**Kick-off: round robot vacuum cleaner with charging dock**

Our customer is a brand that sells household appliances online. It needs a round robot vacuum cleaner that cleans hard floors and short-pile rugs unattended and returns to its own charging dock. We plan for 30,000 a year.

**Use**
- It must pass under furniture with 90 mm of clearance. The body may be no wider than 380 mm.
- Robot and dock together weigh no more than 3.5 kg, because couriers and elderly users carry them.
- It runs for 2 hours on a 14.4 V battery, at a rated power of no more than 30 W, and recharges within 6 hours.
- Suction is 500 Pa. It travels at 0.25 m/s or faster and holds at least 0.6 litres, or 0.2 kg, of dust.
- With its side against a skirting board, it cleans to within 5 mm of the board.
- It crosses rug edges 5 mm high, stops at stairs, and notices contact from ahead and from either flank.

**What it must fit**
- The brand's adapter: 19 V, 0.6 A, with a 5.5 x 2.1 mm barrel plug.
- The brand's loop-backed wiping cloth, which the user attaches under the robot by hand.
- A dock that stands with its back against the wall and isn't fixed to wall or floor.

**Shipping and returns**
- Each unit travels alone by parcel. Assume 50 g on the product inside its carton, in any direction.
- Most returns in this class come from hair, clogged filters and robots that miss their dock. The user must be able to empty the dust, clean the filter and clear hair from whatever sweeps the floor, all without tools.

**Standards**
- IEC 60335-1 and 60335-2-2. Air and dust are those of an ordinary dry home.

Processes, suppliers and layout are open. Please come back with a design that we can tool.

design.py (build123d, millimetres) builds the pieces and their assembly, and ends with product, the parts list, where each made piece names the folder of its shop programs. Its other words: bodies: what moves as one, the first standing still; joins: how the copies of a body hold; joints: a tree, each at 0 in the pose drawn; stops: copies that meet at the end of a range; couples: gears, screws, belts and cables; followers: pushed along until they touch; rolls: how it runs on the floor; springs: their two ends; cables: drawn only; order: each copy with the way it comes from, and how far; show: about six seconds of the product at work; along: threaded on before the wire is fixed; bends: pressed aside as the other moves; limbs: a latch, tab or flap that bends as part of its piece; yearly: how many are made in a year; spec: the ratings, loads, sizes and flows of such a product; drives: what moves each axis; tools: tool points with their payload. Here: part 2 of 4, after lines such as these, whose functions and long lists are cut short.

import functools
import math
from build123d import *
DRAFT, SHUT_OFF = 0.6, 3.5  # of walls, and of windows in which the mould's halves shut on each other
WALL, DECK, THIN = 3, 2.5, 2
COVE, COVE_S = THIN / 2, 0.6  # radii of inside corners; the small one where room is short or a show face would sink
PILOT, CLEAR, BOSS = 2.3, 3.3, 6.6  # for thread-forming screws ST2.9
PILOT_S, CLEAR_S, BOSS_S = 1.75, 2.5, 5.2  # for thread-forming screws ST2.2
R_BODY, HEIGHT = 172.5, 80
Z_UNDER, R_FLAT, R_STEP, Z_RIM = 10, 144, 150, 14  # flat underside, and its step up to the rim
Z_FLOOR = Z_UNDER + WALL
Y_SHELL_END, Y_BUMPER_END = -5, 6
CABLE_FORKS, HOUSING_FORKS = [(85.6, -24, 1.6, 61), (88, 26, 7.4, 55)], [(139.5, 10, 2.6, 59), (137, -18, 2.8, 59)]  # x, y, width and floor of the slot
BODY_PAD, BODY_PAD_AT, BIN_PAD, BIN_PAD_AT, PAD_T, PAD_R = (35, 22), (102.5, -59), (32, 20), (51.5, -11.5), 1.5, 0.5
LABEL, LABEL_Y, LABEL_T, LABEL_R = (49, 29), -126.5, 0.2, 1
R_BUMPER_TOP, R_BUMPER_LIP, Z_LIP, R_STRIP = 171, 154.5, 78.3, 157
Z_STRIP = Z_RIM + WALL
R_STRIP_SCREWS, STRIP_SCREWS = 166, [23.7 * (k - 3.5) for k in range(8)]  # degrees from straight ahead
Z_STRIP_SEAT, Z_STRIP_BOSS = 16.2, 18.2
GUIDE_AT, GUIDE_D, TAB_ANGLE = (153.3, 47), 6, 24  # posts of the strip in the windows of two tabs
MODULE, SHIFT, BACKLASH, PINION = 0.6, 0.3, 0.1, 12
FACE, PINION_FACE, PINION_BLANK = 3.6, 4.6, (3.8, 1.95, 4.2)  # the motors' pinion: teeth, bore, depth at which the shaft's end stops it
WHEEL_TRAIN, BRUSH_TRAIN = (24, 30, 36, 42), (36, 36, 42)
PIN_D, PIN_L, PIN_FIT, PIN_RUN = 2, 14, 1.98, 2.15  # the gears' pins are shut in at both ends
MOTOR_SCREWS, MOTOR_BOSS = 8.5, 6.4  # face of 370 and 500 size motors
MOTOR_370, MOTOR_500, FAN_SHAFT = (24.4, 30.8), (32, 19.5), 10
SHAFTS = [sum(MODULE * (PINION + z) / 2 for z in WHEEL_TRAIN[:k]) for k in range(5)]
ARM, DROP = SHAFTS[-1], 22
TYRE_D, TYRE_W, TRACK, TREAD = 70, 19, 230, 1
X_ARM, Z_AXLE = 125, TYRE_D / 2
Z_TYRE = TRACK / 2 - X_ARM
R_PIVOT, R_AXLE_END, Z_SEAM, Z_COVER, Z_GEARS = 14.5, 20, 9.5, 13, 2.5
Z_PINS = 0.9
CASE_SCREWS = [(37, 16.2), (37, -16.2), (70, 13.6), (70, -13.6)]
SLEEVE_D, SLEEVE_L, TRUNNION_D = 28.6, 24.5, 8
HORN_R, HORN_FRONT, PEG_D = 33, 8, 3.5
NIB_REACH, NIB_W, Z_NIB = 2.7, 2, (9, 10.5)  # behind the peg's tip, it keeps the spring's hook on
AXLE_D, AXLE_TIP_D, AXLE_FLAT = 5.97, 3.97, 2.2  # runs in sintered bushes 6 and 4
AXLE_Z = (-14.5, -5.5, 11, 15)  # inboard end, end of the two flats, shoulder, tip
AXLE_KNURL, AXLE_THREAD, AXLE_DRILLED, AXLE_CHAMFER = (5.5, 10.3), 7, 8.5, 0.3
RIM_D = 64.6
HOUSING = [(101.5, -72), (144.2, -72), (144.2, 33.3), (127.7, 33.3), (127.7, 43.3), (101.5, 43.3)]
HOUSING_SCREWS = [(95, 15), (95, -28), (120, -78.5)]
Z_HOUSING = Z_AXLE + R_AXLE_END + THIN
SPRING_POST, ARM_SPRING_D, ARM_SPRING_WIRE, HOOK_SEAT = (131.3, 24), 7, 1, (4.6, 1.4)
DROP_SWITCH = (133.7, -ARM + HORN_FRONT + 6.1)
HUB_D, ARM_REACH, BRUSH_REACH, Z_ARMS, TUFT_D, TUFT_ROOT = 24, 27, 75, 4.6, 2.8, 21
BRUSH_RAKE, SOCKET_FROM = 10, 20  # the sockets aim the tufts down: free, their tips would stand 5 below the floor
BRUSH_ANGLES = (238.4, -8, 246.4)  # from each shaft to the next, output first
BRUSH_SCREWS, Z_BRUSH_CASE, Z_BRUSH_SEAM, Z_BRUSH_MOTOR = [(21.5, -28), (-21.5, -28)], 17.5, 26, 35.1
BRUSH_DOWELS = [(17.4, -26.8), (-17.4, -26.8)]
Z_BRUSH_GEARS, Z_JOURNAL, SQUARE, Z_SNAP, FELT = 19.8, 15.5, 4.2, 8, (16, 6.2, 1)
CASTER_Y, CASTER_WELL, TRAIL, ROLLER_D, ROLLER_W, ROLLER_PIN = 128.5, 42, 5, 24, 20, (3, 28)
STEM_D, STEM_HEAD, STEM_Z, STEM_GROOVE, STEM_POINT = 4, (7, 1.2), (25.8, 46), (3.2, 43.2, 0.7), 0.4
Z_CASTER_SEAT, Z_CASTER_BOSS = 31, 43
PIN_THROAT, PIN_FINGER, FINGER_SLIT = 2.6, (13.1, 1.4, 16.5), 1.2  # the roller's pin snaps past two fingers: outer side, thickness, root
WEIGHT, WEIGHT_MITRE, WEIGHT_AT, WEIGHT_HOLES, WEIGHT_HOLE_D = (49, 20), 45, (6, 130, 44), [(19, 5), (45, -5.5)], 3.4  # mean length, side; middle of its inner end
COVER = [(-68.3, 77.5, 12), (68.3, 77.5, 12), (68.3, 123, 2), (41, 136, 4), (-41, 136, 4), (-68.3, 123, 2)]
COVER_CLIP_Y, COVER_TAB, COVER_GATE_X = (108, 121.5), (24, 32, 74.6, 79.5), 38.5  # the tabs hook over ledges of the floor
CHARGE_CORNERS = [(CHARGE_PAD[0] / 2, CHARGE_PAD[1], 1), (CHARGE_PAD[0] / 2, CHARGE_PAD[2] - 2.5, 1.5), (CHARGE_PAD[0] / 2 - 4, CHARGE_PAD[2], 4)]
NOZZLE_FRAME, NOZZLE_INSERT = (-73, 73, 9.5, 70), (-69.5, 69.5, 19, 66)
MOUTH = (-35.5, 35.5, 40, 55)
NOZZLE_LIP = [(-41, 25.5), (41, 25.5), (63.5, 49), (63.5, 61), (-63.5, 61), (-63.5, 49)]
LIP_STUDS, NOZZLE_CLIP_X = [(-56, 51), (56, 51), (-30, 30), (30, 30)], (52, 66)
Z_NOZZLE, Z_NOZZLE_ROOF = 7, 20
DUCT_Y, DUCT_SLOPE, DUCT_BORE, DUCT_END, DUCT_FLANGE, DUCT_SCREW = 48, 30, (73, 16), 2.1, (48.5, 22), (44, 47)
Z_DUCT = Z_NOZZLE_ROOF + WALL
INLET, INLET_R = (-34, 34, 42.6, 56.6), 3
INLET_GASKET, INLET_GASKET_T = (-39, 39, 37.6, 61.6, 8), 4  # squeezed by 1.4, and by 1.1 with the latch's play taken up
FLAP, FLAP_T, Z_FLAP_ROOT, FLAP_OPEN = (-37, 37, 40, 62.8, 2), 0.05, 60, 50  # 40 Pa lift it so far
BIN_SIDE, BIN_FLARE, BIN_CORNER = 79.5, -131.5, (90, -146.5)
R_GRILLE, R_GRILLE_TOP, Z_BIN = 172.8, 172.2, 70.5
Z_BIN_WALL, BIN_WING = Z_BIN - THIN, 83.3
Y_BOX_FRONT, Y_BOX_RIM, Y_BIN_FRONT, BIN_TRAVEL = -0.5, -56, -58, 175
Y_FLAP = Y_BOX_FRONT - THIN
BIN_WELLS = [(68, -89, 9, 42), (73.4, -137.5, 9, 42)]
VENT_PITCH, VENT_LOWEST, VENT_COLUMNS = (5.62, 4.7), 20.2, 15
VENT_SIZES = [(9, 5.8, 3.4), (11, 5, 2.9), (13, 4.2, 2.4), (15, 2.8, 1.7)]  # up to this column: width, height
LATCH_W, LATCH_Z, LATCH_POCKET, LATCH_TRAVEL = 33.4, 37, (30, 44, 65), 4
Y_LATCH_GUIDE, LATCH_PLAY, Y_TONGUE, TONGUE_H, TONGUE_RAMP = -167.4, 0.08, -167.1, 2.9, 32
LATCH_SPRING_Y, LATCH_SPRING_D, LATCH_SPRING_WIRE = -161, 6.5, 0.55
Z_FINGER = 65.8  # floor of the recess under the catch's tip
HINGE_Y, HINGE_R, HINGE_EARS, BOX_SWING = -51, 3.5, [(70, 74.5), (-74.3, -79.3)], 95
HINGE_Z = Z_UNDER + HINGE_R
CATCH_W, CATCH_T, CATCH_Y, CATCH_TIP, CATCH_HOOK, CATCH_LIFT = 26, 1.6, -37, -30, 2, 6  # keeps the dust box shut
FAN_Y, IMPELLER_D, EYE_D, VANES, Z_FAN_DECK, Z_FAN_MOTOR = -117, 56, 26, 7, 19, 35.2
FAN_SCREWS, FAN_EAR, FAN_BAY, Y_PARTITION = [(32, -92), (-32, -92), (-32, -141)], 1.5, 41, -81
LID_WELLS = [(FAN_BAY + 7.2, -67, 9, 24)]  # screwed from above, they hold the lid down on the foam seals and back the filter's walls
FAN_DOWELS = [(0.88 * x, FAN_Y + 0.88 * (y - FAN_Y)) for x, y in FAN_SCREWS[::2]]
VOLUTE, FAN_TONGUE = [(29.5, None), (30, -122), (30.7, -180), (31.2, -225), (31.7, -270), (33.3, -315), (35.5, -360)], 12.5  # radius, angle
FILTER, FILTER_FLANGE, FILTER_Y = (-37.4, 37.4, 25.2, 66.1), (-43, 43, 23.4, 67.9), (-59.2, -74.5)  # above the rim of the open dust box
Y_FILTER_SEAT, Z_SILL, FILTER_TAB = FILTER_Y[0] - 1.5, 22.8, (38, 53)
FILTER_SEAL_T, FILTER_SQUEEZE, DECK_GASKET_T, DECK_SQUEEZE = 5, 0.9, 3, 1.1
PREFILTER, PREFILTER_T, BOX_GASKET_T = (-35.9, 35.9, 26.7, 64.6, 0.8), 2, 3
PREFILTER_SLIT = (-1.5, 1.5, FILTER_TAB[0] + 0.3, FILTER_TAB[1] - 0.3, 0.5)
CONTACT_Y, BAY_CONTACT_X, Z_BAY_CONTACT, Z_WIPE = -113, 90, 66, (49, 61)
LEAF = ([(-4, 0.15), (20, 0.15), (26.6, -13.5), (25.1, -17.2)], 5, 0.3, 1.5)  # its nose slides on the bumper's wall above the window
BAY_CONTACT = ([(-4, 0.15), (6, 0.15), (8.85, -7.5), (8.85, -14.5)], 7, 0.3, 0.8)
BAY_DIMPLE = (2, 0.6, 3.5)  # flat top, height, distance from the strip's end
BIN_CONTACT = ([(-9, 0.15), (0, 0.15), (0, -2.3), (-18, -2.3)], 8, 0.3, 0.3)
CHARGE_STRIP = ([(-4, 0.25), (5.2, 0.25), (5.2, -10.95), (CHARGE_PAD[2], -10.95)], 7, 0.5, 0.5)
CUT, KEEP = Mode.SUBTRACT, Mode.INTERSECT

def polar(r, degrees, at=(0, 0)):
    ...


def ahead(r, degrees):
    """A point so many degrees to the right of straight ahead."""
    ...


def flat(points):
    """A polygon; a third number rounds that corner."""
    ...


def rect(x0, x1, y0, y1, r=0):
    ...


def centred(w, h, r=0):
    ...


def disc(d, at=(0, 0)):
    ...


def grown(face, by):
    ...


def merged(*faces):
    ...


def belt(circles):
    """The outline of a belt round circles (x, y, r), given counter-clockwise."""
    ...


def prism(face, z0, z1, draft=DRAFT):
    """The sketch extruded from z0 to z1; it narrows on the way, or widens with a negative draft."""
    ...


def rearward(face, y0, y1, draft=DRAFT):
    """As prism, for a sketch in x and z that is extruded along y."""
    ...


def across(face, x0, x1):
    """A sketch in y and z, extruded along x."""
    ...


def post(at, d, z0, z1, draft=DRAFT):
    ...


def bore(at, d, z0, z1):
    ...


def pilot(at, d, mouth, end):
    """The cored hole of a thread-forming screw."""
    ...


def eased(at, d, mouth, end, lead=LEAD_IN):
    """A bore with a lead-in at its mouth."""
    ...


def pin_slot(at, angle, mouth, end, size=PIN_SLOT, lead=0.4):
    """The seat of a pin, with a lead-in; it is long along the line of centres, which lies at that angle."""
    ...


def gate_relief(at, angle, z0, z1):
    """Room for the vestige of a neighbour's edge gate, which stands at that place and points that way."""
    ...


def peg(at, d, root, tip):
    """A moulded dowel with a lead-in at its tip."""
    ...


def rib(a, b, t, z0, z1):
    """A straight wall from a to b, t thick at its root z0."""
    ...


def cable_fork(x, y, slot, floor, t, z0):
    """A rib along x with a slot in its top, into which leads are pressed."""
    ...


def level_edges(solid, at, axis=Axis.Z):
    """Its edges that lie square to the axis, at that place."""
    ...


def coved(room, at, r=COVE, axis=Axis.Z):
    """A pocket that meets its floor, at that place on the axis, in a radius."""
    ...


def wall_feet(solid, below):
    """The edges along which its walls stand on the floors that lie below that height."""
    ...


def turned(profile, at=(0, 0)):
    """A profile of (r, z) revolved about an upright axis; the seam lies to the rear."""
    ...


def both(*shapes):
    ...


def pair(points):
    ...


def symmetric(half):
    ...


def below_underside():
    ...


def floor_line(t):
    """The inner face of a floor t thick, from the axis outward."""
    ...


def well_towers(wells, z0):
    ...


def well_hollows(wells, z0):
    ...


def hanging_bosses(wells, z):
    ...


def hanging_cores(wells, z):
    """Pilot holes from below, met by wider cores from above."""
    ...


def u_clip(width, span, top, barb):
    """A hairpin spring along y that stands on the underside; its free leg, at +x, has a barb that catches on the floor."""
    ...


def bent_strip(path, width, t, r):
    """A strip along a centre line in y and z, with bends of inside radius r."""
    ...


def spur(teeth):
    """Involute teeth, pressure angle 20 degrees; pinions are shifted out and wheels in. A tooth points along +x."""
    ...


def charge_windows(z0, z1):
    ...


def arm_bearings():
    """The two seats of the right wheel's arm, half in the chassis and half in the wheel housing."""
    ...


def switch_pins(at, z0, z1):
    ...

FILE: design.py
def make_bumper_strip():
    spots = [ahead(R_STRIP_SCREWS, a) for a in STRIP_SCREWS]
    with BuildPart() as strip:
        with BuildSketch(Plane.YZ):
            Polygon((R_STRIP, Z_RIM), (R_BODY - 1, Z_RIM), (R_BODY, Z_RIM + 1), (R_BODY, Z_STRIP), (R_STRIP, Z_STRIP), align=None)
        revolve(axis=Axis.Z)
        add(prism(rect(-200, 200, Y_BUMPER_END + 0.3, 200), 0, HEIGHT, 0), mode=KEEP)
        add([bore(p, 6.8, Z_STRIP, Z_STRIP_BOSS) for p in spots] + both(post(GUIDE_AT, GUIDE_D, Z_STRIP, 21.5)))
        add([s for p in spots for s in (bore(p, 5, Z_RIM, Z_STRIP_SEAT), bore(p, CLEAR_S, Z_RIM, Z_STRIP_BOSS))], mode=CUT)
    return strip.part


def screwed_strip(strip):
    with BuildPart() as part:
        add(bent_strip(*strip))
        add(bore((0, 0), CLEAR_S, -0.5, 1), mode=CUT)
    return part.part


def make_leaf_spring():
    return screwed_strip(LEAF)


# ---- Wheel modules
def case_outline(by=0):
    return merged(belt([(0, 0, R_PIVOT + by), (ARM, 0, R_PIVOT + by)]), disc(2 * (R_AXLE_END + by), (ARM, 0)))


def horn_outline(top):
    """The lever of the arm's spring; its front face stands upright when the wheel has dropped."""
    return Rot(0, 0, DROP) * flat([(HORN_FRONT, 9), (HORN_FRONT, top), (1.5, top), (-5, 11)])


PEG = polar(HORN_R, 90 + DROP / 2)
PEG_FRAME = Pos(*PEG) * Rot(0, 0, DROP / 2)  # x lies along the spring at half the drop


def nib_window():
    """The mould reaches through the horn here, to form the underside of the peg's nib."""
    return PEG_FRAME * prism(rect(-5, -1, -NIB_W / 2, NIB_W / 2), Z_NIB[0], -1, -SHUT_OFF) - bore(PEG, PEG_D, -1, Z_NIB[0])


@functools.cache
def make_gear_case_right():
    with BuildPart() as case:
        add([prism(case_outline(), 0, Z_SEAM), *[post(p, BOSS_S + 0.2, 0, Z_SEAM) for p in CASE_SCREWS], prism(horn_outline(26.5), 0, Z_SEAM)])
        add([prism(merged(horn_outline(HORN_R - 1), disc(7, PEG)), 0, THIN, 0), bore(PEG, PEG_D, THIN, Z_NIB[1]), PEG_FRAME * prism(rect(-NIB_REACH, 0, -NIB_W / 2, NIB_W / 2), *Z_NIB)])
        add(nib_window(), mode=CUT)
        gears, horn = case_outline(-1.8), Rot(0, 0, DROP) * flat([(6.2, 14.5, 1.2), (6.2, 24.7, 1.2), (2.7, 24.7, 1.2), (-0.9, 16, 1.2)])
        add([coved(prism(room, THIN, Z_SEAM, -DRAFT), THIN) for room in (gears.fillet_2d(COVE, gears.vertices().group_by(Axis.X)[-1]), horn)], mode=CUT)
        # Sleeve round the motor, which is the inboard pivot, with two thrust ribs; boss of the axle's bush
        add(post((ARM, 0), 14, 0, -5.2))
        fillet(level_edges(case.part, 0).filter_by(lambda edge: abs((edge @ 0 - Vector(ARM, 0)).length - 7) < 0.01), COVE)
        add([post((0, 0), SLEEVE_D, 0, -SLEEVE_L), *[rib((0, s * 13), (0, s * 16), 1.8, 0, -21.1) for s in (1, -1)],
             *[bore((x, 0), 4.5, THIN, Z_GEARS - 0.2) for x in SHAFTS[1:4]]])
        add([post((0, 0), MOTOR_370[0] + 0.2, 0, -SLEEVE_L, -DRAFT), bore((0, 0), MOTOR_BOSS + 0.1, 0, THIN), eased((ARM, 0), 9.96, THIN, -4, 0.5), bore((ARM, 0), 7.5, -6, -4)], mode=CUT)
        add([bore((0, s * MOTOR_SCREWS), 3.2, 0, THIN) for s in (1, -1)] + [pin_slot((x, 0), 0, Z_GEARS - 0.2, Z_PINS - 0.05) for x in SHAFTS[1:4]]
            + [pilot(p, PILOT_S, Z_SEAM, 0) for p in CASE_SCREWS], mode=CUT)
    return case.part


def make_gear_case_left():
    with BuildPart() as case:
        add(make_gear_case_right())
        mirror(about=Plane.XZ, mode=Mode.REPLACE)
    return case.part

def make_gear_cover():
    inside = Z_COVER - 1.8
    with BuildPart() as cover:
        add([prism(case_outline(-0.1), Z_SEAM, Z_COVER), *[post(p, BOSS_S + 0.2, Z_SEAM, Z_COVER) for p in CASE_SCREWS]])
        add([post((0, 0), 12, Z_COVER, 16.9), bore((0, 0), TRUNNION_D, 16.9, 19.3), post((ARM, 0), 11.6, Z_COVER, 16.5), *[bore((x, 0), 4.8, Z_COVER, Z_PINS + PIN_L + 1) for x in SHAFTS[1:4]]])
        add(prism(case_outline(-1.78), Z_SEAM, Z_SEAM - 2, 7))  # a tapered spigot leads the case onto the pins
        add(prism(case_outline(-3.1), Z_SEAM - 2, inside), mode=CUT)
        add([bore((x, 0), 4.5, inside - 0.3, inside) for x in SHAFTS[1:4]])
        add([post((0, 0), 8, inside, 15), post((0, 0), 4.4, 19.3, 16.9), eased((ARM, 0), 7.96, inside, inside + 4, 0.5),
             *[eased((x, 0), PIN_FIT, inside - 0.3, Z_PINS + PIN_L) for x in SHAFTS[1:4]], *[bore(p, CLEAR_S, Z_SEAM, Z_COVER) for p in CASE_SCREWS]], mode=CUT)
    return cover.part


def make_pinion():
    length, hole, depth = PINION_BLANK
    with BuildPart() as pinion:
        extrude(spur(PINION), length, dir=(0, 0, 1))
        add(bore((0, 0), 4, length, depth + 1))
        add(eased((0, 0), hole, 0, depth), mode=CUT)
    return pinion.part


def webbed_wheel(teeth, z, face, hub):
    """A toothed wheel, thinned to a web from both sides."""
    inner = MODULE * teeth / 2 - 2.4
    with BuildPart() as wheel:
        extrude(Pos(0, 0, z) * spur(teeth), face, dir=(0, 0, 1))
        if inner > hub + 1:
            add([turned([(hub, z0), (inner, z0), (inner - 0.2, z1), (hub + 0.2, z1)]) for z0, z1 in ((z, z + 0.9), (z + face, z + face - 0.9))], mode=CUT)
    return wheel.part


def cluster_gear(teeth):
    with BuildPart() as gear:
        add(webbed_wheel(teeth, 0, FACE, 4.6))
        extrude(Pos(0, 0, FACE) * spur(PINION), PINION_FACE, dir=(0, 0, 1))
        add([eased((0, 0), PIN_RUN, mouth, FACE) for mouth in (0, FACE + PINION_FACE)], mode=CUT)
    return gear.part


def make_gear_24():
    return cluster_gear(WHEEL_TRAIN[0])


def make_gear_30():
    return cluster_gear(WHEEL_TRAIN[1])


def make_gear_36():
    return cluster_gear(WHEEL_TRAIN[2])


def make_axle_gear():
    with BuildPart() as gear:
        add([webbed_wheel(WHEEL_TRAIN[3], 6.7, 4, 5), post((0, 0), 9.2, 6.7, 2.15), bore((0, 0), 9.2, 10.7, 11.05)])
        add([bore((0, 0), AXLE_D - 0.05, AXLE_KNURL[0], 12), post((0, 0), AXLE_D + 0.5, AXLE_KNURL[0], 0, -2)], mode=CUT)
    return gear.part


def make_axle():
    end, flat_end, shoulder, tip = AXLE_Z
    r, rt, c = AXLE_D / 2, AXLE_TIP_D / 2, AXLE_CHAMFER
    with BuildPart() as axle:
        with BuildSketch(Plane.XZ):
            Polygon((0, end), (r - c, end), (r, end + c), (r, shoulder - c), (r - c, shoulder), (rt, shoulder), (rt, tip - c), (rt - c, tip), (0, tip), align=None)
        revolve(axis=Axis.Z)
        add(both(prism(rect(AXLE_FLAT, 4, -4, 4), end, flat_end, 0)), mode=CUT)
        add(turned([(0, end), (1.5, end), (1.5, end + AXLE_THREAD), (1.25, end + AXLE_THREAD), (1.25, end + AXLE_DRILLED), (0, end + AXLE_DRILLED + 0.75)]), mode=CUT)  # M3
    return axle.part


def make_wheel_hub():
    end, r, z0, z1 = AXLE_Z[0], RIM_D / 2, Z_TYRE - TYRE_W / 2, Z_TYRE + TYRE_W / 2
    with BuildPart() as hub:
        with BuildSketch(Plane.XZ):
            add(flat([(1.65, end - THIN), (r - 2.2, end - THIN, COVE), (r - 2.1, z0), (r - 0.1, z0), (r, Z_TYRE - 1.5), (r + 0.6, Z_TYRE - 0.7), (r + 0.6, Z_TYRE + 0.7), (r, Z_TYRE + 1.5),
                      (r - 0.1, z1), (r - 1.9, z1), (r - 2.1, end, COVE), (5.1, end, COVE), (5, AXLE_Z[1] - 0.1), (1.65, AXLE_Z[1] - 0.1)]))
        revolve(axis=Axis.Z)
        add([rib(polar(4.5, a), polar(r - 1.5, a), 1.4, end, -8) for a in range(30, 390, 60)])
        seat = (disc(AXLE_D + 0.04) & centred(2 * AXLE_FLAT + 0.06, 8)).face()
        add([prism(seat, end, end + 3, 0), prism(seat, end + 3, 0, -DRAFT)], mode=CUT)
    return hub.part


def make_tyre():
    """Split hexagons along the middle, square blocks on the shoulders."""
    r, bed, w = TYRE_D / 2, RIM_D / 2 - 0.65, TYRE_W / 2
    blocks = [(24, 0, [(-3.9, 0.45), (3.9, 0.45), (2.2, 3.8), (-2.2, 3.8)]), (36, 5, [(-2.3, 5), (2.3, 5), (2.3, w), (-2.3, w)])]
    with BuildPart() as tyre:
        add(bore((0, 0), TYRE_D - 2 * TREAD, -w, w))
        add([Rot(0, 0, phase + 360 * k / count) * across(flat([(u, s * v) for u, v in block]), r - 2, r + 0.5)
             for count, phase, block in blocks for k in range(count) for s in (1, -1)])
        add(turned([(bed, -w), (r - 0.7, -w), (r, -w + 0.7), (r, w - 0.7), (r - 0.7, w), (bed, w),
                    (bed, 1.6), (bed + 0.7, 0.7), (bed + 0.7, -0.7), (bed, -1.6)]), mode=KEEP)
    return tyre.part


Z_ARM_SPRING = Z_AXLE + PEG[1]
Z_HOOK = (Z_ARM_SPRING - HOOK_SEAT[1] / 2, Z_ARM_SPRING + HOOK_SEAT[1] / 2)


@functools.cache
def make_wheel_housing_right():
    """Upper bearings of the arm, both its stops, the tyre's fender, and seats of spring and switch."""
    outline, roof = flat(HOUSING), Z_HOUSING - THIN
    x0, x1 = HOUSING[0][0], X_ARM + 2.2
    fender = lambda t: across(disc(TYRE_D + 6.6 - 2 * t, (0, Z_AXLE)), 95, 135) & prism(rect(x0 + 0.3 + t, x1 - t, -45, 45), roof - 2 * t, HEIGHT)
    with BuildPart() as housing:
        add([prism(outline, Z_AXLE, Z_HOUSING), fender(0), post(SPRING_POST, BOSS + 0.2, roof, Z_HOOK[0]), bore(SPRING_POST, HOOK_SEAT[0], *Z_HOOK)])
        add([prism(belt([(*p, 4.2), (*((x0 + 0.8, p[1]) if p[0] < x0 else (p[0], HOUSING[0][1] + 0.8)), 4.3)]), Z_AXLE, Z_AXLE + THIN, 0) for p in HOUSING_SCREWS])
        add(switch_pins(DROP_SWITCH, roof, Z_HOUSING + 5.5) + [cable_fork(*f, 1.6, roof) for f in HOUSING_FORKS])
        add(rib((SPRING_POST[0], HOUSING[2][1] - 0.6), (SPRING_POST[0], -20), 1.6, roof, Z_ARM_SPRING - ARM_SPRING_D / 2 - 1.5))  # braces the post against the spring
        room, arch = grown(outline, -THIN), fender(1.8)
        add([coved(prism(room.fillet_2d(COVE + 0.5, room.vertices()), Z_AXLE, roof), roof), arch.fillet(COVE, [edge for edge in arch.edges() if edge.center().Z > roof])], mode=CUT)
        add([*arm_bearings(), prism(rect(X_ARM - 1, X_ARM + 12, -ARM - 13, -ARM + HORN_FRONT), roof - 1, Z_HOUSING + 1, 0)], mode=CUT)
        add([bore(p, CLEAR, Z_AXLE, Z_AXLE + THIN) for p in HOUSING_SCREWS] + [pilot(SPRING_POST, PILOT, Z_HOOK[0], Z_HOUSING), bore(SPRING_POST, 3, *Z_HOOK)], mode=CUT)
    return housing.part


def make_wheel_housing_left():
    with BuildPart() as housing:
        add(make_wheel_housing_right())
        mirror(about=Plane.YZ, mode=Mode.REPLACE)
    return housing.part


def coil(outer, wire, length):
    with BuildPart() as spring:
        with BuildSketch():
            Circle(outer / 2)
            Circle(outer / 2 - wire, mode=CUT)
        extrude(amount=length)
    return spring.part


ARM_SPRING_Y = (-ARM + PEG[0] + 3.5, SPRING_POST[1] - BOSS / 2 - 0.05)
LATCH_SPRING_Z = (Z_RIM + THIN, LATCH_POCKET[1] - 1.65)


def make_arm_spring():
    # Its coils; one hook lies round the arm's peg, the other under the washer on the post
    return coil(ARM_SPRING_D, ARM_SPRING_WIRE, ARM_SPRING_Y[1] - ARM_SPRING_Y[0])


# ---- Side brush drives
def brush_shafts():
    """Motor, first gear, second gear, brush."""
    centres = [(0, 0)]
    for teeth, angle in zip(reversed(BRUSH_TRAIN), BRUSH_ANGLES):
        centres.append(polar(MODULE * (PINION + teeth) / 2, angle, centres[-1]))
    return centres[::-1]


BRUSH_SHAFTS = brush_shafts()
BRUSH_MOTOR_TURN = BRUSH_ANGLES[2] + 90


def brush_outline(by=0):
    motor, first, second, out = BRUSH_SHAFTS
    return belt([(*out, 15.6 + by), (*second, 13.8 + by), (*motor, 13.6 + by), (*first, 13.8 + by)])


def brush_ears(z0, z1):
    return [prism(belt([(*p, 4), (p[0] / 2, p[1] + 3, 5)]), z0, z1, 0) for p in BRUSH_SCREWS]


def make_brush_case():
    _, first, second, out = BRUSH_SHAFTS
    floor = Z_BRUSH_CASE + 1.8
    with BuildPart() as case:
        add([prism(brush_outline(), Z_BRUSH_SEAM, Z_BRUSH_CASE), *brush_ears(Z_BRUSH_SEAM - THIN, Z_BRUSH_SEAM), post(out, 10.1, Z_BRUSH_CASE, Z_FLOOR + 0.2),
             bore(second, 4.5, Z_BRUSH_CASE - 1.2, Z_BRUSH_CASE)])
        add(coved(prism(brush_outline(-1.7), Z_BRUSH_SEAM, floor), floor), mode=CUT)
        add([bore(out, 9, floor, Z_BRUSH_GEARS - 0.15), bore(second, 4.5, floor, Z_BRUSH_GEARS - 0.2), post(first, 5, floor, Z_BRUSH_GEARS + PINION_FACE - 0.2)])
        add([eased(out, 6.2, Z_BRUSH_GEARS - 0.15, Z_UNDER), post(out, 6.6, Z_JOURNAL, Z_UNDER, -DRAFT), eased(second, PIN_FIT, Z_BRUSH_GEARS - 0.2, Z_BRUSH_CASE),
             eased(first, PIN_FIT, Z_BRUSH_GEARS + PINION_FACE - 0.2, 20.3), *[bore(p, CLEAR, Z_BRUSH_CASE, Z_BRUSH_SEAM) for p in BRUSH_SCREWS],
             *[bore(p, 1.9, Z_BRUSH_SEAM - THIN, Z_BRUSH_SEAM) for p in BRUSH_DOWELS]], mode=CUT)
    return case.part


def make_brush_lid():
    motor, first, second, out = BRUSH_SHAFTS
    roof, z_out, z_second = Z_BRUSH_MOTOR - THIN, Z_BRUSH_GEARS + FACE + 0.15, Z_BRUSH_GEARS + FACE + PINION_FACE + 0.2
    with BuildPart() as lid:
        add([prism(brush_outline(), Z_BRUSH_SEAM, Z_BRUSH_MOTOR), *brush_ears(Z_BRUSH_SEAM, Z_BRUSH_SEAM + THIN), *[peg(p, 1.8, Z_BRUSH_SEAM, Z_BRUSH_SEAM - 1.8) for p in BRUSH_DOWELS]])
        add(coved(prism(brush_outline(-1.7), Z_BRUSH_SEAM, roof), roof), mode=CUT)
        add([post(out, 7.8, roof, z_out), post(second, 5, roof, z_second), bore(first, 4.5, roof - 0.3, roof)])
        add([eased(out, 4.6, z_out, 26.5), post(out, 4.7, 26.5, Z_BRUSH_MOTOR, -DRAFT), eased(second, PIN_D + 0.05, z_second, Z_BRUSH_CASE + PIN_L + 0.1, 0.5),
             pin_slot(first, BRUSH_ANGLES[1], roof - 0.3, Z_BRUSH_MOTOR), bore(motor, MOTOR_BOSS + 0.1, roof, Z_BRUSH_MOTOR),
             *[bore(polar(s * MOTOR_SCREWS, BRUSH_MOTOR_TURN, motor), 3.2, roof, Z_BRUSH_MOTOR) for s in (1, -1)],
             *[bore(p, CLEAR, Z_BRUSH_SEAM, Z_BRUSH_SEAM + THIN) for p in BRUSH_SCREWS]], mode=CUT)
    return lid.part


def snap_groove(r):
    """It nicks the four corners of the square, where the soft hub snaps in."""
    return turned([(3.2, Z_SNAP - 1), (r, Z_SNAP - 0.3), (r, Z_SNAP + 0.3), (3.2, Z_SNAP + 1)])


def make_brush_gear():
    with BuildPart() as gear:
        add([webbed_wheel(BRUSH_TRAIN[2], Z_BRUSH_GEARS, FACE, 4.6), bore((0, 0), 6, Z_JOURNAL, Z_BRUSH_GEARS), post((0, 0), 6, Z_JOURNAL, 11.3, 1),
             bore((0, 0), 4.4, Z_BRUSH_GEARS, 26.4),
             prism(centred(SQUARE, SQUARE, 0.5), 11.3, 5.5)])
        chamfer(gear.faces().sort_by(Axis.Z)[0].edges(), 0.3)
        add([post((0, 0), 2.2, 26.4, 13), snap_groove(2.25)], mode=CUT)
    return gear.part


def z_tuft(r):
    """The height of a socket's axis at that radius."""
    return Z_ARMS - (r - TUFT_ROOT) * math.tan(math.radians(BRUSH_RAKE))


def raked(d, r0, r1):
    """A round bar along a socket's axis, with upright ends."""
    return Solid.extrude(Plane.YZ.offset(r0) * disc(d, (0, z_tuft(r0))), (r1 - r0, 0, z_tuft(r1) - z_tuft(r0)))


def make_brush_hub():
    r, top = HUB_D / 2, 11.3
    with BuildPart() as hub:
        add(turned([(0, 2), (6, 2), (r, 3.2, 1.5), (r, Z_ARMS + 0.6), (r - 0.3, top), (r - 2.6, top), (r - 2.8, 5.5), (4.8, 5.5), (4.7, top), (0, top)]))
        for a in (0, 120, 240):
            add([Rot(0, 0, a) * s for s in (across(disc(4, (0, Z_ARMS)), r - 2, TUFT_ROOT), raked(4.6, SOCKET_FROM, ARM_REACH))])
            add(Rot(0, 0, a) * raked(TUFT_D, TUFT_ROOT, ARM_REACH), mode=CUT)
        add(prism(centred(SQUARE - 0.1, SQUARE - 0.1, 0.5), top, 5.3) - snap_groove(2.3), mode=CUT)
    return hub.part


def make_tuft():
    """Straight nylon bristles, drawn as the floor bends them up from the line of their socket."""
    start = ARM_REACH + 0.5
    with BuildPart() as tuft:
        add(raked(TUFT_D, TUFT_ROOT, ARM_REACH + 1))
        for k in range(-3, 4):
            row = (0.6 if k % 2 else -0.6) * (abs(k) < 3)
            lift = (0.95 if k % 2 else 0.5) - z_tuft(BRUSH_REACH) - row
            rings = []
            for t in (0, 0.25, 0.5, 0.75, 1):
                r = start + t * (BRUSH_REACH - start)
                rings.append(Wire.make_circle(0.3 + 0.15 * t, Plane((r, k * (0.33 + 1.27 * t), z_tuft(r) + row + lift * t * t * (3 - t) / 2), z_dir=(1, 0, 0))))
            add(Solid.make_loft(rings))
    return tuft.part


def die_cut(face, t, *holes):
    with BuildPart() as part:
        extrude(face, t, dir=(0, 0, 1))
        for hole in holes:
            extrude(hole, t, dir=(0, 0, 1), mode=CUT)
    return part.part


def make_felt_washer():
    outer, inner, thickness = FELT
    return die_cut(disc(outer), thickness, disc(inner))


# ---- Caster: origin on the swivel's axis
def make_caster_fork():
    r, z, (pin, pin_l) = CASTER_WELL / 2 - 1.2, ROLLER_D / 2, ROLLER_PIN
    window = belt([(x, -TRAIL + y, 5) for x, y in ((5.6, -7.9), (5.6, 7.9), (-5.6, 7.9), (-5.6, -7.9))])
    dish = [(0, 7), (14, 7), (r, 12), (r, 14), (0, 14)]
    (side, t, root), lip = PIN_FINGER, PIN_THROAT / 2
    face, back = lip - TRAIL, lip - TRAIL + t
    slits = rect(ROLLER_W / 2, side + FINGER_SLIT, face - FINGER_SLIT, back + FINGER_SLIT)
    with BuildPart() as fork:
        add(turned(dish) - turned([(0, 9), (13.4, 9), (r - 1.8, 12.9), (r - 1.8, 15), (0, 15)]))
        add([prism(grown(window, 1.7), 7, STEM_Z[0] + THIN) & turned(dish[:4] + [(r - 0.3, 30), (0, 30)]),
             prism(rect(-pin_l / 2 - 1.3, pin_l / 2 + 1.3, -TRAIL - 3.2, -TRAIL + 3.2, 1), 8.8, z + 3.5), post((0, 0), 8, STEM_Z[0], Z_CASTER_SEAT),
             *both(prism(grown(slits, 1.3), 8.8, root + 1.5))])
        add([prism(window, 6, STEM_Z[0]), eased((0, 0), STEM_D - 0.06, STEM_Z[0], Z_CASTER_SEAT)], mode=CUT)
        add([across(disc(pin, (-TRAIL, z)), -pin_l / 2 - 0.1, pin_l / 2 + 0.1),
             across(flat([(-TRAIL + s * u, v) for s, order in ((1, 1), (-1, -1)) for u, v in [(2, 6), (lip, z - 1.5), (lip, z)][::order]]), -pin_l / 2 - 0.1, pin_l / 2 + 0.1)], mode=CUT)
        # Slits free the leading lip of each slot as a finger; the load bears on the roof and the trailing lip
        add(both(prism(slits - rect(0, side, face, back), 7, root)), mode=CUT)
    return fork.part


def make_caster_roller():
    r, w = ROLLER_D / 2, ROLLER_W / 2
    with BuildPart() as roller:
        with BuildSketch(Plane.XZ):
            with BuildLine():
                ThreePointArc((r - 2.6, -w), (r, 0), (r - 2.6, w))
                Polyline((r - 2.6, w), (1.68, w), (1.57, 0), (1.68, -w), (r - 2.6, -w))
            make_face()
        revolve(axis=Axis.Z)
        add([turned([(3.4, s * w), (r - 4.2, s * w), (r - 4.4, s), (3.6, s)]) for s in (1, -1)], mode=CUT)
    return roller.part


def make_caster_stem():
    (head, head_t), (z0, z1), (groove, z, wide), r = STEM_HEAD, STEM_Z, STEM_GROOVE, STEM_D / 2
    with BuildPart() as stem:
        with BuildSketch(Plane.XZ):
            Polygon((0, z0 - head_t), (head / 2, z0 - head_t), (head / 2, z0), (r, z0), (r, z), (groove / 2, z), (groove / 2, z + wide), (r, z + wide),
                    (r, z1 - STEM_POINT), (r - STEM_POINT, z1), (0, z1), align=None)
        revolve(axis=Axis.Z)
    return stem.part


# ---- Underside
COVER_CLIP, COVER_CLIP_PLACE = (COVER_CLIP_Y[1] - COVER_CLIP_Y[0], 8, 24, 0.9), Pos(66.7, COVER_CLIP_Y[0])
NOZZLE_CLIP = (NOZZLE_CLIP_X[1] - NOZZLE_CLIP_X[0], 6.4, Z_NOZZLE_ROOF - 0.2, 0.9)
NOZZLE_CLIP_PLACE = Pos(NOZZLE_CLIP_X[0], NOZZLE_FRAME[2] + 1.6) * Rot(0, 0, -90)


def clip_tapers():
    """With their front ends sloped, the cover's clips clear their windows in the swing; the rear ends lean for the mould's shut-off."""
    low, high = Z_UNDER + THIN, COVER_CLIP[2]
    return both(*[across(flat([(end, low), (end - s * run, high), (end + 2 * s, high), (end + 2 * s, low)]), 60, 80) for end, s, run in zip(COVER_CLIP_Y, (-1, 1), (0.8, 2.6))])


def make_battery_cover():
    """Its tabs are hooked in first; then it swings up until the clips catch."""
    top, (x0, x1, tip, root), rear = Z_UNDER + THIN, COVER_TAB, COVER[0][1]
    tab = flat([(root, top - 1), (root, top + 1.6), (tip, top + 1.6), (tip, top + 0.4), (tip + 0.6, top), (rear, top), (rear, top - 1)])
    with BuildPart() as cover:
        extrude(Pos(0, 0, Z_UNDER) * flat(COVER), THIN, dir=(0, 0, 1))
        add(both(across(tab, x0, x1), COVER_CLIP_PLACE * u_clip(*COVER_CLIP)))
        add(clip_tapers(), mode=CUT)
        add([bore((0, CASTER_Y), CASTER_WELL + 4.2, Z_UNDER, top), *charge_windows(Z_UNDER, top), prism(rect(-25, 25, 79, 108.5, 1), Z_UNDER, Z_UNDER + 0.3, 0)], mode=CUT)
    return cover.part


def make_weight():
    """Square bar with one end mitred to clear the front wall; the left one is the right one turned over."""
    (length, side), run = WEIGHT, WEIGHT[1] / 2 * math.tan(math.radians(WEIGHT_MITRE))
    with BuildPart() as weight:
        with BuildSketch():
            Polygon((0, -side / 2), (length + run, -side / 2), (length - run, side / 2), (0, side / 2), align=None)
            with Locations(*WEIGHT_HOLES):
                Circle(WEIGHT_HOLE_D / 2, mode=CUT)
        extrude(amount=side / 2, both=True)
    return weight.part


def make_charging_pad():
    path, _, t, _ = CHARGE_STRIP
    with BuildPart() as pad:
        add([screwed_strip(CHARGE_STRIP), prism(flat(symmetric(CHARGE_CORNERS)), path[-1][1] - t / 2, path[-1][1] + t / 2, 0)])
    return pad.part


Z_FLANGE = Z_NOZZLE_ROOF - 1.6


def make_nozzle_frame():
    x0, x1, y0, y1 = NOZZLE_FRAME
    a, b = NOZZLE_CLIP_X
    with BuildPart() as frame:
        add(prism(rect(*NOZZLE_FRAME, 1), Z_UNDER, Z_FLANGE - 0.05))
        channel = prism(rect(x0 + 2, x1 - 2, y0 + 1.7, NOZZLE_INSERT[2] - 2.2, 1.5), Z_UNDER + THIN, Z_FLANGE, -DRAFT)
        add([prism(grown(rect(*NOZZLE_INSERT, 1), 0.3), Z_UNDER, Z_FLANGE, -DRAFT), coved(channel, Z_UNDER + THIN)], mode=CUT)
        width, span = NOZZLE_CLIP[:2]
        add(both(NOZZLE_CLIP_PLACE * u_clip(*NOZZLE_CLIP), NOZZLE_CLIP_PLACE * prism(rect(span - 1.6, span, 0, width), Z_UNDER, Z_UNDER - 1.5),  # with a tab for the finger
                 across(flat([(y1 - 1, Z_FLOOR + 1.05), (y1 + 0.8, Z_FLOOR + 1.05), (y1 + 0.8, Z_FLOOR + 1.5), (y1 - 1, Z_FLOOR + 5)]), a + 2, b - 2)))
    return frame.part


def make_nozzle_insert():
    outline, mouth, top = rect(*NOZZLE_INSERT, 1), rect(*MOUTH, 1), Z_NOZZLE_ROOF
    with BuildPart() as insert:
        add([prism(outline, Z_NOZZLE, top, -DRAFT), prism(grown(outline, 2), Z_FLANGE, top, 0)])
        room = prism(grown(rect(*NOZZLE_INSERT, 3), -1.8), Z_NOZZLE + 2.8, top, -DRAFT) - prism(grown(mouth, 2.2), Z_NOZZLE + 2, top)
        add(coved(room, Z_NOZZLE + 2.8), mode=CUT)
        add([prism(grown(flat(NOZZLE_LIP), 0.15), Z_NOZZLE, Z_NOZZLE + 1.2, 0), prism(mouth, Z_NOZZLE, top, -DRAFT), *[bore(p, 3, Z_NOZZLE, 11) for p in LIP_STUDS]], mode=CUT)
        add(gate_relief((0, NOZZLE_LIP[3][1]), 90, Z_NOZZLE, Z_NOZZLE + 1.2), mode=CUT)
        front = NOZZLE_INSERT[3]
        nose = flat([(front - 4.5, Z_NOZZLE), (front - 4.5, Z_NOZZLE + 0.4), (front - 2.5, Z_NOZZLE + 0.4), (front + 1, Z_NOZZLE + 2.2), (front + 1, Z_NOZZLE)])
        add([across(nose, -80, 80), *both(prism(rect(64.5, 66.5, front - 3, front + 1), Z_NOZZLE, Z_NOZZLE + 1.9, 0))], mode=CUT)  # the bevelled front edge and its two notches
    return insert.part


def make_nozzle_lip():
    x0, x1, y0, _ = MOUTH
    top = Z_NOZZLE + 1.2
    with BuildPart() as lip:
        add(prism(flat(NOZZLE_LIP), Z_NOZZLE, top, 0) - prism(rect(*MOUTH, 1), Z_NOZZLE, top, 0))
        add([rib((x0, y0 - 1.6), (x1, y0 - 1.6), 1.5, Z_NOZZLE, 1), *both(prism(flat([(x1 + 2.2, y0 + 0.4), (x1 + 3.2, y0 - 0.4), (55.5, 56.8), (53.4, 59)]), Z_NOZZLE, 3.8))])
        add([turned([(0, top), (1.45, top), (1.45, top + 1.6), (2, top + 1.6), (1, top + 3.6), (0, top + 3.6)], p) for p in LIP_STUDS])
    return lip.part


DUCT_AXIS = Plane((0, DUCT_Y, Z_DUCT), x_dir=(1, 0, 0), z_dir=(0, *polar(1, 180 - DUCT_SLOPE)))


def duct_tube(by):
    return DUCT_AXIS * prism(centred(DUCT_BORE[0] + 2 * by, DUCT_BORE[1] + 2 * by, 3 + by), -25, 70, 1)


def duct_slots():
    """The screws' holes run along the tube, so that the mould needs no slide."""
    run = THIN / math.tan(math.radians(DUCT_SLOPE))
    x, y = DUCT_SCREW
    slot = rect(x - CLEAR / 2, x + CLEAR / 2, y - CLEAR / 2, y + CLEAR / 2 + run, 1)
    return both(Solid.make_loft([(Pos(0, 0, Z_DUCT) * grown(slot, 0.15)).outer_wire(), (Pos(0, -run, Z_DUCT + THIN) * grown(slot, 0.01)).outer_wire()], ruled=True))


def make_duct():
    """A straight, tapered tube from the nozzle up to the bin's inlet."""
    w, d = DUCT_FLANGE
    with BuildPart() as duct:
        add([duct_tube(THIN), prism(rect(-w, w, DUCT_Y - d, DUCT_Y + d), Z_DUCT, Z_DUCT + THIN, 3)])
        add(prism(rect(-60, 60, DUCT_END, 80), Z_DUCT, HEIGHT, 0), mode=KEEP)
        add([duct_tube(0), *duct_slots()], mode=CUT)
    return duct.part


def make_bay_contact():
    """It bears on a dimple, whose flanks ride over the bin's edges on the way in and out."""
    (path, _, t, _), (d, high, back) = BAY_CONTACT, BAY_DIMPLE
    y, z = path[-1]
    dimple = Pos(0, y + t / 2, z + back) * Rot(-90, 0, 0) * turned([(0, 0), (d / 2 + high, 0), (d / 2, high), (0, high)])
    with BuildPart() as contact:
        add([screwed_strip(BAY_CONTACT), dimple])
        add(Pos(0, -t, 0) * dimple, mode=CUT)
    return contact.part


def make_body_hook_pad():
    return die_cut(centred(*BODY_PAD, PAD_R), PAD_T)


def make_bin_hook_pad():
    return die_cut(centred(*BIN_PAD, PAD_R), PAD_T)


def make_label():
    return die_cut(centred(*LABEL, LABEL_R), LABEL_T)


# ---- Bin
def bin_outline(by=0, front=Y_BIN_FRONT):
    x, y = BIN_CORNER
    return flat(symmetric([(BIN_SIDE - by, front), (BIN_SIDE - by, BIN_FLARE - by / 3), (x + 9 - by * 1.25, y - 12), (x + 9 - by, -190)]))


def grille_cone(inside=False):
    r0, r1 = (R_GRILLE - 2.8, R_GRILLE_TOP - 1.6) if inside else (R_GRILLE, R_GRILLE_TOP)
    foot = floor_line(THIN) + [(r0, Z_RIM + THIN)] if inside else [(0, Z_UNDER), (r0, Z_UNDER), (r0, Z_RIM)]
    return turned(foot + [(r1, Z_BIN), (0, Z_BIN)])


def vents():
    """Staggered lozenges that shrink toward the sides and leave room for the latch."""
    for column in range(-VENT_COLUMNS, VENT_COLUMNS + 1):
        n, x = abs(column), column * VENT_PITCH[0]
        w, h = next(size[1:] for size in VENT_SIZES if n <= size[0])
        rows = 9 + n % 2 if n > 4 else 2 + (n % 2 or n == 4)
        y = -math.sqrt(R_GRILLE ** 2 - x * x)
        lozenge = flat([(w / 2, 0), (w / 8, h / 2), (-w / 8, h / 2), (-w / 2, 0), (-w / 8, -h / 2), (w / 8, -h / 2)])
        pin = rearward(lozenge, y - 2, y + 3.4 + n / 11, 1)
        yield from (Pos(x, 0, VENT_LOWEST + VENT_PITCH[1] * (k + (1 - n % 2) / 2)) * pin for k in range(rows))

@functools.cache
def make_bin_housing():
    floor, z_pilots, guide, body = Z_UNDER + 1, 12.4, LATCH_W / 2 + 1.3, prism(bin_outline(), Z_UNDER, Z_BIN, -DRAFT)
    with BuildPart() as housing:
        add(body & grille_cone())
        add(prism(bin_outline(THIN, -40), Z_UNDER, Z_BIN, -DRAFT) & grille_cone(inside=True), mode=CUT)
        add(post((0, 0), 2 * (R_GRILLE_TOP - 1.5), Z_BIN_WALL, Z_BIN + 1, -DRAFT), mode=CUT)  # seat of the lid
        # Walls between dust and clean air with a flared mouth for the filter, the fan's plenum, the filter's sill and rails
        mouth, throat = Y_FILTER_SEAT + 0.1, Y_FILTER_SEAT - 1.3
        add(both(prism(flat([(FAN_BAY - 1.2, throat), (FAN_BAY - 0.4, mouth), (FAN_BAY + 2.2, mouth), (FAN_BAY + 1.2, throat - 1), (FAN_BAY + 1.2, -120),
                             (BIN_SIDE - 0.7, -102), (BIN_SIDE - 0.7, -104.7), (FAN_BAY - 1.2, -123.8)]), floor, Z_BIN_WALL)))
        fillet(housing.edges().filter_by(lambda edge: edge.bounding_box().size.Z > 50 and edge.is_interior), COVE + 0.5)
        sill = flat([(throat - 0.2, floor), (throat - 0.35, Z_SILL - 0.8), (throat - 1.1, Z_SILL), (throat - 2.6, Z_SILL), (throat - 2.75, floor)])
        plenum = [(FAN_BAY, Y_PARTITION), (FAN_BAY, -96.5), (25.8, -111.7), (25.8, -138)], [(38, Y_PARTITION), (38, -97), (24, -111), (24, -136.2)]
        add([prism(flat(symmetric(plenum[0]) + symmetric(plenum[1])[::-1]), floor, Z_FAN_DECK), across(sill, -FAN_BAY, FAN_BAY), *well_towers(pair(BIN_WELLS[:1]), floor)])
        fillet(wall_feet(housing.part, Z_FAN_DECK - 1).filter_by(lambda edge: edge.center().Y < throat - 2 or edge.length > FAN_BAY), COVE)
        add([post(p, BOSS + 0.2, floor, Z_FAN_DECK) for p in FAN_SCREWS] + both(rib((20, Y_FILTER_SEAT - FILTER_SEAL_T - 1), (20, FILTER_Y[1]), 1.6, floor, FILTER[2])))
        add([post(w, BOSS + 0.2, floor, w[3]) for w in pair(LID_WELLS)])
        # Lands of the box's gasket round the hinges, and ramps that lead the bay's contacts onto the bin's
        ramp = flat([(BIN_SIDE + u, CONTACT_Y + v) for u, v in ((-0.5, 12), (0.2, 12), (0.9, 5.4), (0.9, 4.6), (-0.5, 4.6))])
        add(both(prism(rect(64, BIN_SIDE - 0.5, Y_BIN_FRONT - THIN, 0), floor, HINGE_Z + 7.5) & body, prism(ramp, Z_WIPE[0], Z_BIN_WALL, -DRAFT)))
        x, y, d, top = BIN_WELLS[1]
        add(well_towers(pair(BIN_WELLS[1:]), floor) + both(rib((x + 2, y + 1.4), (x + 6.3, y + 4.4), d + 1, floor, top - 0.3)))
        # The latch's guides and spring post
        add(both(rib((guide, Y_LATCH_GUIDE), (guide, -155), 2.4, floor, 66), rib((guide, -170.2), (guide, -165), 2.3, floor, LATCH_Z - LATCH_TRAVEL - 0.3)) + [post((0, LATCH_SPRING_Y), 4.5, floor, 36)])
        add(below_underside(), mode=CUT)
        ear = merged(disc(2 * HINGE_R, (HINGE_Y, HINGE_Z)), rect(Y_BIN_FRONT - 2, HINGE_Y, Z_UNDER, HINGE_Z + HINGE_R))
        add([across(ear, *x) for x in HINGE_EARS])
        add([across(disc(PIN_FIT, (HINGE_Y, HINGE_Z)), *x) for x in HINGE_EARS], mode=CUT)
        add(well_hollows(pair(BIN_WELLS), Z_UNDER - 1) + [pilot(p, PILOT, Z_FAN_DECK, z_pilots) for p in FAN_SCREWS]
            + [pilot(w, PILOT, w[3], z_pilots) for w in pair(LID_WELLS)], mode=CUT)
        add([prism(rect(-LATCH_W / 2 - 0.3, LATCH_W / 2 + 0.3, -180, -168), LATCH_Z - LATCH_TRAVEL, HEIGHT, -DRAFT),
             *both(prism(rect(75, 82, CONTACT_Y - 4.2, CONTACT_Y + 4.2), Z_BIN_WALL - 0.5, HEIGHT, 0))], mode=CUT)
        add(list(vents()), mode=CUT)
    return housing.part


Y_TONGUE_TOE = Y_TONGUE + 0.7 + TONGUE_H / math.tan(math.radians(TONGUE_RAMP))


def make_bin_lid():
    x, y = BIN_CORNER
    front, z_arm = Y_BIN_FRONT + 0.6, Z_BIN - CATCH_T
    with BuildPart() as lid:
        add(prism(flat(symmetric([(BIN_WING, front), (BIN_WING, BIN_FLARE - 4), (x + 0.4, y + 1.5), (x + 0.4, -190)])), Z_BIN_WALL, Z_BIN, 0))
        add(bore((0, 0), 2 * (R_GRILLE_TOP - 1.7), 0, HEIGHT), mode=KEEP)
        add([prism(rect(-w, w, -180, y), Z_BIN_WALL, Z_BIN, 0) for w, y in ((LATCH_W / 2 + 0.4, -162.8), (10.4, Y_TONGUE_TOE + 0.8))], mode=CUT)
        add(hanging_bosses(pair(BIN_WELLS), Z_BIN - 0.3) + well_towers(pair(LID_WELLS), Z_BIN - 0.3))
        # Stop of the latch, a rib against its spring, and the catch of the dust box, whose tip slips under the shell's ribs
        add([rib((-12, -158), (12, -158), 1.5, Z_BIN_WALL, LATCH_POCKET[2] + 1.6), rib(*pair([BIN_WELLS[1][:2]]), 1.5, Z_BIN_WALL, Z_BIN_WALL - 6),
             across(flat([(front - 1, Z_BIN), (CATCH_TIP - 3, Z_BIN), (CATCH_TIP, Z_BIN - 0.7), (CATCH_TIP, Z_BIN - 1.2), (CATCH_Y + 1.2, z_arm - CATCH_HOOK),
                          (CATCH_Y + 0.1, z_arm - CATCH_HOOK), (CATCH_Y + 0.1, z_arm), (front - 1, z_arm)]), -CATCH_W / 2, CATCH_W / 2)])
        add(hanging_cores(pair(BIN_WELLS), Z_BIN) + well_hollows(pair(LID_WELLS), Z_BIN), mode=CUT)
    return lid.part


def make_latch():
    """Its wings taper as their drafted slots do, so that it neither rocks nor lets the bin back out."""
    w, (pocket, z0, z1), top = LATCH_W / 2, LATCH_POCKET, Z_BIN - 0.2
    low, high = z0 - 1.7, z1 + 1.7
    guide = [(Y_LATCH_GUIDE - LATCH_PLAY + (z - LATCH_TRAVEL - Z_UNDER - 1) * math.tan(math.radians(DRAFT)), z) for z in (low, high)]
    wings = across(flat([*guide, (-171, high), (-171, low)]), -w - 2.6, w + 2.6) & Pos(0, LATCH_PLAY, LATCH_TRAVEL) * grille_cone(inside=True)
    with BuildPart() as latch:
        add(rearward(rect(-w, w, LATCH_Z, top), -169.8, -174, 0) & grille_cone())
        add([rearward(rect(-w, w, low, high), -169.8, -156), wings,
             rearward(rect(-10, 10, top - 1.7, top), -169.8, Y_TONGUE_TOE + 0.4), *both(rearward(rect(3.7, 5.1, z0 - 3.7, z0 - 1), -169.8, -156.5)),
             across(flat([(Y_TONGUE, top - 0.5), (Y_TONGUE, top + TONGUE_H), (Y_TONGUE + 0.7, top + TONGUE_H), (Y_TONGUE_TOE, top - 0.1), (Y_TONGUE_TOE, top - 0.5)]), -9.8, 9.8)])
        add(coved(rearward(rect(-pocket / 2, pocket / 2, z0, z1, 0.8), -174, -157.7), -157.7, COVE_S, Axis.Y), mode=CUT)
    return latch.part


def make_latch_spring():
    return coil(LATCH_SPRING_D, LATCH_SPRING_WIRE, LATCH_SPRING_Z[1] - LATCH_SPRING_Z[0])


def make_bin_contact():
    with BuildPart() as contact:
        add(bent_strip(*BIN_CONTACT))
    return contact.part


def ear_gaps(z1):
    return [rect(*sorted((math.copysign(abs(x[0]) - 0.3, x[0]), math.copysign(85, x[0]))), 5, z1) for x in HINGE_EARS]


RIM_LEAN = Pos(0, Y_BOX_RIM, Z_UNDER) * Rot(-DRAFT, 0, 0) * Pos(0, -Y_BOX_RIM, -Z_UNDER)


def behind_rim():
    """The box's rim leans as the housing's front does, so that the gasket is squeezed evenly."""
    return RIM_LEAN * rearward(rect(-120, 120, Z_UNDER - 1, 110), Y_BOX_RIM, Y_BOX_RIM - 3, 0)


def make_dust_box():
    outline, clear, tip = rect(-BIN_SIDE - 0.2, BIN_SIDE + 0.2, Z_UNDER, Z_BIN, 1.5), HINGE_R + 0.3, Y_BOX_RIM + 25

    def room(under_catch):
        """It leaves a corner block round each hinge; its corners' radius shrinks by the draft to that of the front wall."""
        w, z, r = BIN_SIDE - 1.8, HINGE_Z + clear + 1.9, COVE + 0.7
        right, left = ([(math.copysign(u, x), *v) for u, *v in ((abs(x) - 3.8, Z_UNDER + THIN, r), (abs(x) - 3.8, z), (w, z, r), (w, Z_BIN_WALL, r), (CATCH_W / 2 + 3, Z_BIN_WALL, r),
                                                               (CATCH_W / 2 + 3, under_catch))] for x, _ in HINGE_EARS)
        return rearward(flat(right + left[::-1]), Y_BOX_RIM, Y_BOX_FRONT - THIN)

    with BuildPart() as box:
        wing = rearward(rect(BIN_SIDE - 2, BIN_WING, Z_BIN_WALL - 0.1, Z_BIN - 0.2), Y_BOX_RIM, tip)
        add([rearward(outline, Y_BOX_RIM, Y_BOX_FRONT), *both(wing - across(flat([(tip - 5, Z_BIN_WALL - 0.2), (tip, Z_BIN_WALL - 0.2), (tip, Z_BIN_WALL + 0.8)]), 70, 90))])
        add([coved(room(Z_FINGER - 1.5), Y_BOX_FRONT - THIN, axis=Axis.Y), room(Z_BIN_WALL - 2.3) & rearward(rect(-20, 20, 60, HEIGHT), Y_BOX_RIM, CATCH_Y - 1.8, 0)], mode=CUT)
        add([rearward(rect(-CATCH_W / 2 - 0.5, CATCH_W / 2 + 0.5, Z_FINGER, 75, COVE), CATCH_Y, 0, -DRAFT), rearward(rect(-CATCH_W / 2 - 0.3, CATCH_W / 2 + 0.3, Z_BIN - CATCH_T - 0.05, 75), Y_BOX_RIM, CATCH_Y, -DRAFT),
             rearward(rect(*INLET, INLET_R), Y_BOX_FRONT - THIN, Y_BOX_FRONT, 0)], mode=CUT)
        # Hollow corner blocks wall the hinges off from the dust
        for x, _ in HINGE_EARS:
            s, knuckle = math.copysign(1, x), abs(x) - 3.8
            add([rearward(rect(*sorted((s * (knuckle + 1.3), s * (BIN_SIDE - 2.2))), Z_UNDER + 2.4, HINGE_Z + clear + 0.6, COVE + 0.3), Y_BOX_FRONT, HINGE_Y + clear + 1.8),
                 across(disc(PIN_RUN, (HINGE_Y, HINGE_Z)), x, x - s * 10)], mode=CUT)
        add([rearward(gap, Y_BOX_RIM, HINGE_Y + clear, 0) for gap in ear_gaps(HINGE_Z + clear)], mode=CUT)
        # Ramps on which the bay's contacts ride in
        add(both(prism(flat([(BIN_SIDE - 1, Y_BOX_RIM), (BIN_SIDE + 0.5, Y_BOX_RIM), (BIN_SIDE - 1, Y_BOX_RIM + 20)]), *Z_WIPE, 0)))
        add(both(prism(flat([(BIN_SIDE - 1.5, Y_BOX_FRONT), (BIN_SIDE + 1, Y_BOX_FRONT), (BIN_SIDE + 1, Y_BOX_FRONT - 6)]), *Z_WIPE, 0)) + [behind_rim()], mode=CUT)
    return box.part


def box_gasket_outlines():
    w, z0, z1, c = BIN_SIDE, Z_UNDER + 0.3, Z_BIN - 0.2, CATCH_W / 2 + 0.3
    right, left = (abs(x[0]) - 0.5 for x in HINGE_EARS)
    z = HINGE_Z + HINGE_R + 0.4
    outer = [(right, z0), (right, z), (w, z), (w, z1), (c, z1), (c, z1 - CATCH_T + 0.2), (-c, z1 - CATCH_T + 0.2), (-c, z1), (-w, z1), (-w, z), (-left, z), (-left, z0)]
    return outer, symmetric([(w - 16, z0 + 4), (w - 12, z + 4), (w - 4, z + 6), (w - 4, z1 - 5)])


def make_box_gasket():
    outer, inner = box_gasket_outlines()
    return die_cut(flat(outer), BOX_GASKET_T, flat(inner))


def make_inlet_gasket():
    return die_cut(rect(*INLET_GASKET), INLET_GASKET_T, rect(*INLET, INLET_R))


def make_flap():
    """Glued along its top edge inside the inlet: the air lifts it, and at rest it keeps the dust in."""
    with BuildPart() as flap:
        add(rearward(rect(*FLAP), Y_FLAP, Y_FLAP - FLAP_T, 0))
    return flap.part


Y_GRID = (FILTER_Y[0] - PREFILTER_T, FILTER_Y[0] - PREFILTER_T - 1.3)


def make_filter_frame():
    """It is pulled out by its tab when the dust box is open. The flange is wider than the bay, so it goes in one way only; the prefilter is pressed into its face."""
    (_, _, z0, z1), (front, back) = FILTER, FILTER_Y
    high = (z1 - z0) / 2 - 4
    with BuildPart() as frame:
        add([rearward(rect(*FILTER, 1), Y_FILTER_SEAT, back), rearward(rect(*FILTER_FLANGE, 2), Y_FILTER_SEAT, front, 0)])
        add([coved(rearward(filter_outline(), back, Y_GRID[1]), Y_GRID[1], COVE_S, Axis.Y), rearward(grown(rect(*PREFILTER), -0.3), front, Y_GRID[0], 0)], mode=CUT)
        add([rearward(rect(x, x + 15.5, z, z + high, 1.5), *Y_GRID, 0) for x in (-34, -16.5, 1, 18.5) for z in (z0 + 3, z1 - 3 - high)], mode=CUT)
        add(rearward(rect(-0.8, 0.8, *FILTER_TAB), Y_GRID[0], front + 9))
    return frame.part


def fan_bay_corners(z0, squeeze):
    """The right half of a foam seal's outline: larger than the fan's bay, whose walls lean outward."""
    x, z1 = FAN_BAY - 1.1 + squeeze, Z_BIN_WALL + squeeze
    return [(x, z0), (x + 0.5, z1)]


def filter_seal_outline():
    return symmetric(fan_bay_corners(Z_SILL - FILTER_SQUEEZE, FILTER_SQUEEZE))


def make_filter_seal():
    return die_cut(flat(filter_seal_outline()), FILTER_SEAL_T, rect(*FILTER, 1))


def deck_gasket_outline():
    return symmetric([(FILTER[1], FILTER[3]), (FILTER[1], Z_FAN_DECK), *fan_bay_corners(Z_FAN_DECK, DECK_SQUEEZE)])


def make_deck_gasket():
    """It keeps the fan's exhaust from coming back round the deck's wall."""
    return die_cut(flat(deck_gasket_outline()), DECK_GASKET_T)


def filter_outline():
    return grown(rect(*FILTER, 2.5), -1.5)


def make_prefilter():
    """Pressed into the frame's face over its tab; it is peeled out to be rinsed."""
    return die_cut(rect(*PREFILTER), PREFILTER_T, rect(*PREFILTER_SLIT))


def scroll_outline(by=0):
    """The volute widens clockwise from its tongue, and opens to the rear; the wall, by thick, ends short of its room."""
    tongue, end = FAN_TONGUE - by, FAN_Y - (32 if by else 34)
    points = [polar(r + by, a or -math.degrees(math.acos(tongue / (r + by))), (0, FAN_Y)) for r, a in VOLUTE]
    outlet = [points[-1], (points[-1][0], end), (tongue, end), points[0]]
    return Face(Wire([Edge.make_three_point_arc(*points[k:k + 3][::-1]) for k in (4, 2, 0)] + [Edge.make_line(b, a) for a, b in zip(outlet, outlet[1:])][::-1]))


def scroll_room():
    """Its roof meets the volute's wall in a radius; the outlet is open."""
    outline, roof = scroll_outline(), Z_FAN_MOTOR - THIN
    room = prism(outline.fillet_2d(25, [corner for corner in outline.vertices() if corner.Y > FAN_Y - 1]), Z_FAN_DECK + THIN, roof)
    return room.fillet(COVE, level_edges(room, roof).sort_by(Axis.Y)[-1:])


def make_fan_deck():
    w, z = FAN_BAY - 1.3, Z_FAN_DECK + THIN
    with BuildPart() as deck:
        add(prism(flat(symmetric([(w, Y_PARTITION), (w, FAN_Y - 29, 3), (12, FAN_Y - 35.5, 10)])), Z_FAN_DECK, z, 0))
        add(prism(rect(-w, w, Y_PARTITION - 2.3, Y_PARTITION), z, Z_BIN_WALL - 0.1))
        fillet(level_edges(deck.part, z).filter_by(lambda edge: edge.is_interior), COVE_S)
        add([eased((0, FAN_Y), EYE_D + 3.5, z, Z_FAN_DECK), *[bore(p, CLEAR, Z_FAN_DECK, z) for p in FAN_SCREWS], *[eased(p, 2.1, z, Z_FAN_DECK) for p in FAN_DOWELS]], mode=CUT)
    return deck.part


def make_fan_scroll():
    z, roof = Z_FAN_DECK + THIN, Z_FAN_MOTOR - THIN
    with BuildPart() as scroll:
        add([prism(scroll_outline(1.6), z, Z_FAN_MOTOR), *[prism(belt([(*p, 4), (p[0] * 0.7, FAN_Y + (p[1] - FAN_Y) * 0.7, 5)]), z, z + FAN_EAR, 0) for p in FAN_SCREWS]])
        add([peg(p, 2, z, z - 1.8) for p in FAN_DOWELS])  # these centre the impeller in the deck's eye
        add([scroll_room(), bore((0, FAN_Y), MOTOR_BOSS + 0.1, roof, Z_FAN_MOTOR),
             *both(bore((MOTOR_SCREWS, FAN_Y), 3.2, roof, Z_FAN_MOTOR)), *[bore(p, CLEAR, z, z + FAN_EAR) for p in FAN_SCREWS]], mode=CUT)
    return scroll.part


Z_SHROUD = Z_FAN_DECK + THIN + 2
